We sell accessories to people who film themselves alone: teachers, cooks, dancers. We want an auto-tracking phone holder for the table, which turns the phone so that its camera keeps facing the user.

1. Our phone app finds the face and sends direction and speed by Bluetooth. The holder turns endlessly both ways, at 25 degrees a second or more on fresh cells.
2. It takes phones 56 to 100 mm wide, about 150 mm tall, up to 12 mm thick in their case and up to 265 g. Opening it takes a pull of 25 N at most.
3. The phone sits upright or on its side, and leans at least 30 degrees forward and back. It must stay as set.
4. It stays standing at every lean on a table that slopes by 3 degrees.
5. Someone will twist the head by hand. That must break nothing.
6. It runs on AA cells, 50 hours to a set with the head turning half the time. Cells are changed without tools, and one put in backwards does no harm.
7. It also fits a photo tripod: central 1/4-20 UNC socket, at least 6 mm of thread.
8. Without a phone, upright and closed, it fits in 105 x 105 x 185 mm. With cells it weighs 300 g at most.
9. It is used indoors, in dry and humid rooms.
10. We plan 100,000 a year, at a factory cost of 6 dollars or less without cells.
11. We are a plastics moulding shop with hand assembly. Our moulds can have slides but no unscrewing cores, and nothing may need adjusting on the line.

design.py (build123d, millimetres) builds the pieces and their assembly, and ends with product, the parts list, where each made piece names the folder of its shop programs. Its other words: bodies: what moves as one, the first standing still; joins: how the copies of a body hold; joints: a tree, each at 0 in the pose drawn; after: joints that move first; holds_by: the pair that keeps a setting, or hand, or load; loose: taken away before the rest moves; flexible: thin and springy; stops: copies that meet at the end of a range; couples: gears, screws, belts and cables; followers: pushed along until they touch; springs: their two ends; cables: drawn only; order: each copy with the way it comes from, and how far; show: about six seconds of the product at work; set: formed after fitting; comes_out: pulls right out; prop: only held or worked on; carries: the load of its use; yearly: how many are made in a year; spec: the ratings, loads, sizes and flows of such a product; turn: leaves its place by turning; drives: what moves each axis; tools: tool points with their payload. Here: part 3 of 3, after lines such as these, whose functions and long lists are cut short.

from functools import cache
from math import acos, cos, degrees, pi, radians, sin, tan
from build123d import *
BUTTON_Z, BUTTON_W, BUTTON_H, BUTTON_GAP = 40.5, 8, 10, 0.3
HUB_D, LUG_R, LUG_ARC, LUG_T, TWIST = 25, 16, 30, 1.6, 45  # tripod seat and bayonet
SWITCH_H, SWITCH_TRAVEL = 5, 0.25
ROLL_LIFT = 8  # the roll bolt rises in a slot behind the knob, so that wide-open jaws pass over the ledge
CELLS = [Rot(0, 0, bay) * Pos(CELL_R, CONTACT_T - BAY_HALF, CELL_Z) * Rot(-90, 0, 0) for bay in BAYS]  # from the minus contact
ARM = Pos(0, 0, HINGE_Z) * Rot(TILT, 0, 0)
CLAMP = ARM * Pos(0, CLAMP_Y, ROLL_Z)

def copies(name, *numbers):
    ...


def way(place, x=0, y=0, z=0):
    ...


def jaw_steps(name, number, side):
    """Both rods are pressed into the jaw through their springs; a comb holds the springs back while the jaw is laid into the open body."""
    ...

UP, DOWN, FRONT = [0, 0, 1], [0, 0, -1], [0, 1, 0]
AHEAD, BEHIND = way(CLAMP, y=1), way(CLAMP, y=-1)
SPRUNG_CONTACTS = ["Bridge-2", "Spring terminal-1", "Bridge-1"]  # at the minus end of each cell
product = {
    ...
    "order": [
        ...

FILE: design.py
        {"group": "drive", "steps": [
            {"put": ["Gear case-1"]},
            {"put": [*copies("Gear pin", 1, 2), "Long gear pin-1"], "from": UP, "travel": 20},
            {"put": ["Worm gear-1"], "from": UP, "travel": 35},
            {"group": "motor", "steps": [
                {"put": ["Motor-1", "Motor shaft-1"]},
                {"put": ["Worm-1"], "from": [1, 0, 0], "travel": 12},
                {"put": ["Motor capacitor-1"], "from": [-1, 0, 0], "travel": 6}]},
            {"put": ["@motor"], "from": UP, "travel": 40},
            {"put": ["Middle gear-1"], "from": UP, "travel": 30},
            {"put": ["Last gear-1"], "from": UP, "travel": 30},
            {"group": "lid", "steps": [{"put": ["Gear lid-1"]}, {"put": ["Motor pad-1"], "from": DOWN, "travel": 20}]},
            {"put": ["@lid"], "from": UP, "travel": 30},
            {"put": copies("Screw", 4, 5, 6), "from": DOWN, "travel": 25},
            {"group": "board", "steps": [
                {"put": ["Board-1"]},
                {"put": ["Switch-1", "Switch plunger-1"], "from": FRONT, "travel": 8},
                {"put": ["Socket-1", "Motor socket-1"], "from": FRONT, "travel": 8}]},
            {"put": ["@board"], "from": FRONT, "travel": 12},
            {"put": copies("Board screw", 1, 2), "from": FRONT, "travel": 15},
            {"put": ["Motor plug-1"], "from": DOWN, "travel": 15}]},
        {"put": ["@drive"], "from": DOWN, "travel": 60},
        {"put": copies("Screw", 7, 8, 9), "from": DOWN, "travel": 55},
        {"put": ["Plug-1"], "from": DOWN, "travel": 35},
        {"group": "chassis", "steps": [
            {"put": ["Chassis-1"]},
            {"put": ["Tripod nut-1"], "from": UP, "travel": 25},
            *[{"group": f"contact {n}", "steps": [{"put": [piece]}, {"put": [f"Cell spring-{n}"], "from": way(place, z=1), "travel": 6}]}
              for n, (piece, place) in enumerate(zip(SPRUNG_CONTACTS, CELLS), 1)],
            *[{"put": [piece], "from": DOWN, "travel": 25} for piece in ("@contact 1", "@contact 2", "@contact 3", "Terminal-1")]]},
        {"put": ["@chassis"], "from": DOWN, "travel": 25},
        {"put": copies("Screw", 1, 2, 3), "from": DOWN, "travel": 30},
        {"group": "arm", "steps": [
            {"put": ["Arm-1"]},
            {"put": ["Ledge pad-1"], "from": way(ARM, z=1), "travel": 8},
            {"put": ["Pressure pad-2"], "from": [-1, 0, 0], "travel": 15}]},
        {"put": ["@arm"], "from": way(ARM, z=1), "travel": 20},
        {"group": "hinge bolt", "steps": [  # stacked on the upright bolt
            {"put": ["Hinge bolt-1"]},
            *[{"put": [piece], "from": [-1, 0, 0], "travel": 35} for piece in (*copies("Hinge spring", 3, 2, 1), "Pressure pad-1")]]},
        {"put": ["@hinge bolt"], "from": [1, 0, 0], "travel": 40},
        *[{"put": [piece], "from": [-1, 0, 0], "travel": 12} for piece in ("Hinge washer-1", "Hinge nut-1")],
        {"put": ["Hinge cap-1"], "from": [1, 0, 0], "travel": 10},
        {"put": ["Hinge cap-2"], "from": [-1, 0, 0], "travel": 10},
        {"group": "clamp", "steps": [
            {"put": ["Clamp body-1"]},
            {"put": ["Roll bolt-1"], "from": AHEAD, "travel": 25},
            *jaw_steps("right jaw", 1, 1),
            *jaw_steps("left jaw", 2, -1),
            {"put": ["Face plate-1"], "from": AHEAD, "travel": 25}]},
        {"put": ["@clamp"], "from": AHEAD, "travel": 35},
        {"group": "knob", "steps": [{"put": ["Knob-1"]}, {"put": ["Knob nut-1"], "from": BEHIND, "travel": 12}]},
        {"put": ["@knob"], "from": BEHIND, "travel": 15},
        {"put": copies("Cell", 1, 2, 3), "from": DOWN, "travel": 22},
        {"group": "cover", "steps": [{"put": ["Cover-1"]}, {"put": copies("Foot", 1, 2, 3), "from": DOWN, "travel": 5}]},
        {"put": ["@cover"], "turn": {"at": [0, 0, 0], "axis": UP, "angle": -TWIST}, "from": DOWN, "travel": 10},
        {"put": ["Phone-1", "Phone screen-1", "Phone lens-1"], "from": way(CLAMP, z=1), "travel": 90},
    ],
    "show": [
        {"move": {"button": BUTTON_GAP + SWITCH_TRAVEL}, "seconds": 0.2},
        {"move": {"button": 0}, "light": True, "seconds": 0.2},
        {"move": {"pan": 45, "tilt": 18}, "seconds": 1.5, "steady": True},
        {"move": {"knob": 180}, "seconds": 0.2},
        {"move": {"roll.slide": ROLL_LIFT}, "seconds": 0.2},
        {"move": {"roll.turn": 90}, "seconds": 0.7},
        {"move": {"roll.slide": 0}, "seconds": 0.2},
        {"move": {"knob": 0}, "seconds": 0.2},
        {"move": {"right jaw": 3, "left jaw": 3}, "seconds": 0.2},
        {"move": {"right jaw": 0, "left jaw": 0}, "seconds": 0.1},
        {"move": {"pan": -30, "tilt": -20}, "seconds": 2.5, "steady": True},
    ],
    "spec": {
        "grams": 261,
        "size": [93, 93, 165.4],  # without the phone
        "volts": 4.5, "run_hours": 50,
        "work": [{"drive": "button", "by": "finger", "out": "plunger", "travel": SWITCH_TRAVEL, "newtons": 2.6}],
        "mates": [["Tripod nut-1", "1/4-20"]],
    },
}
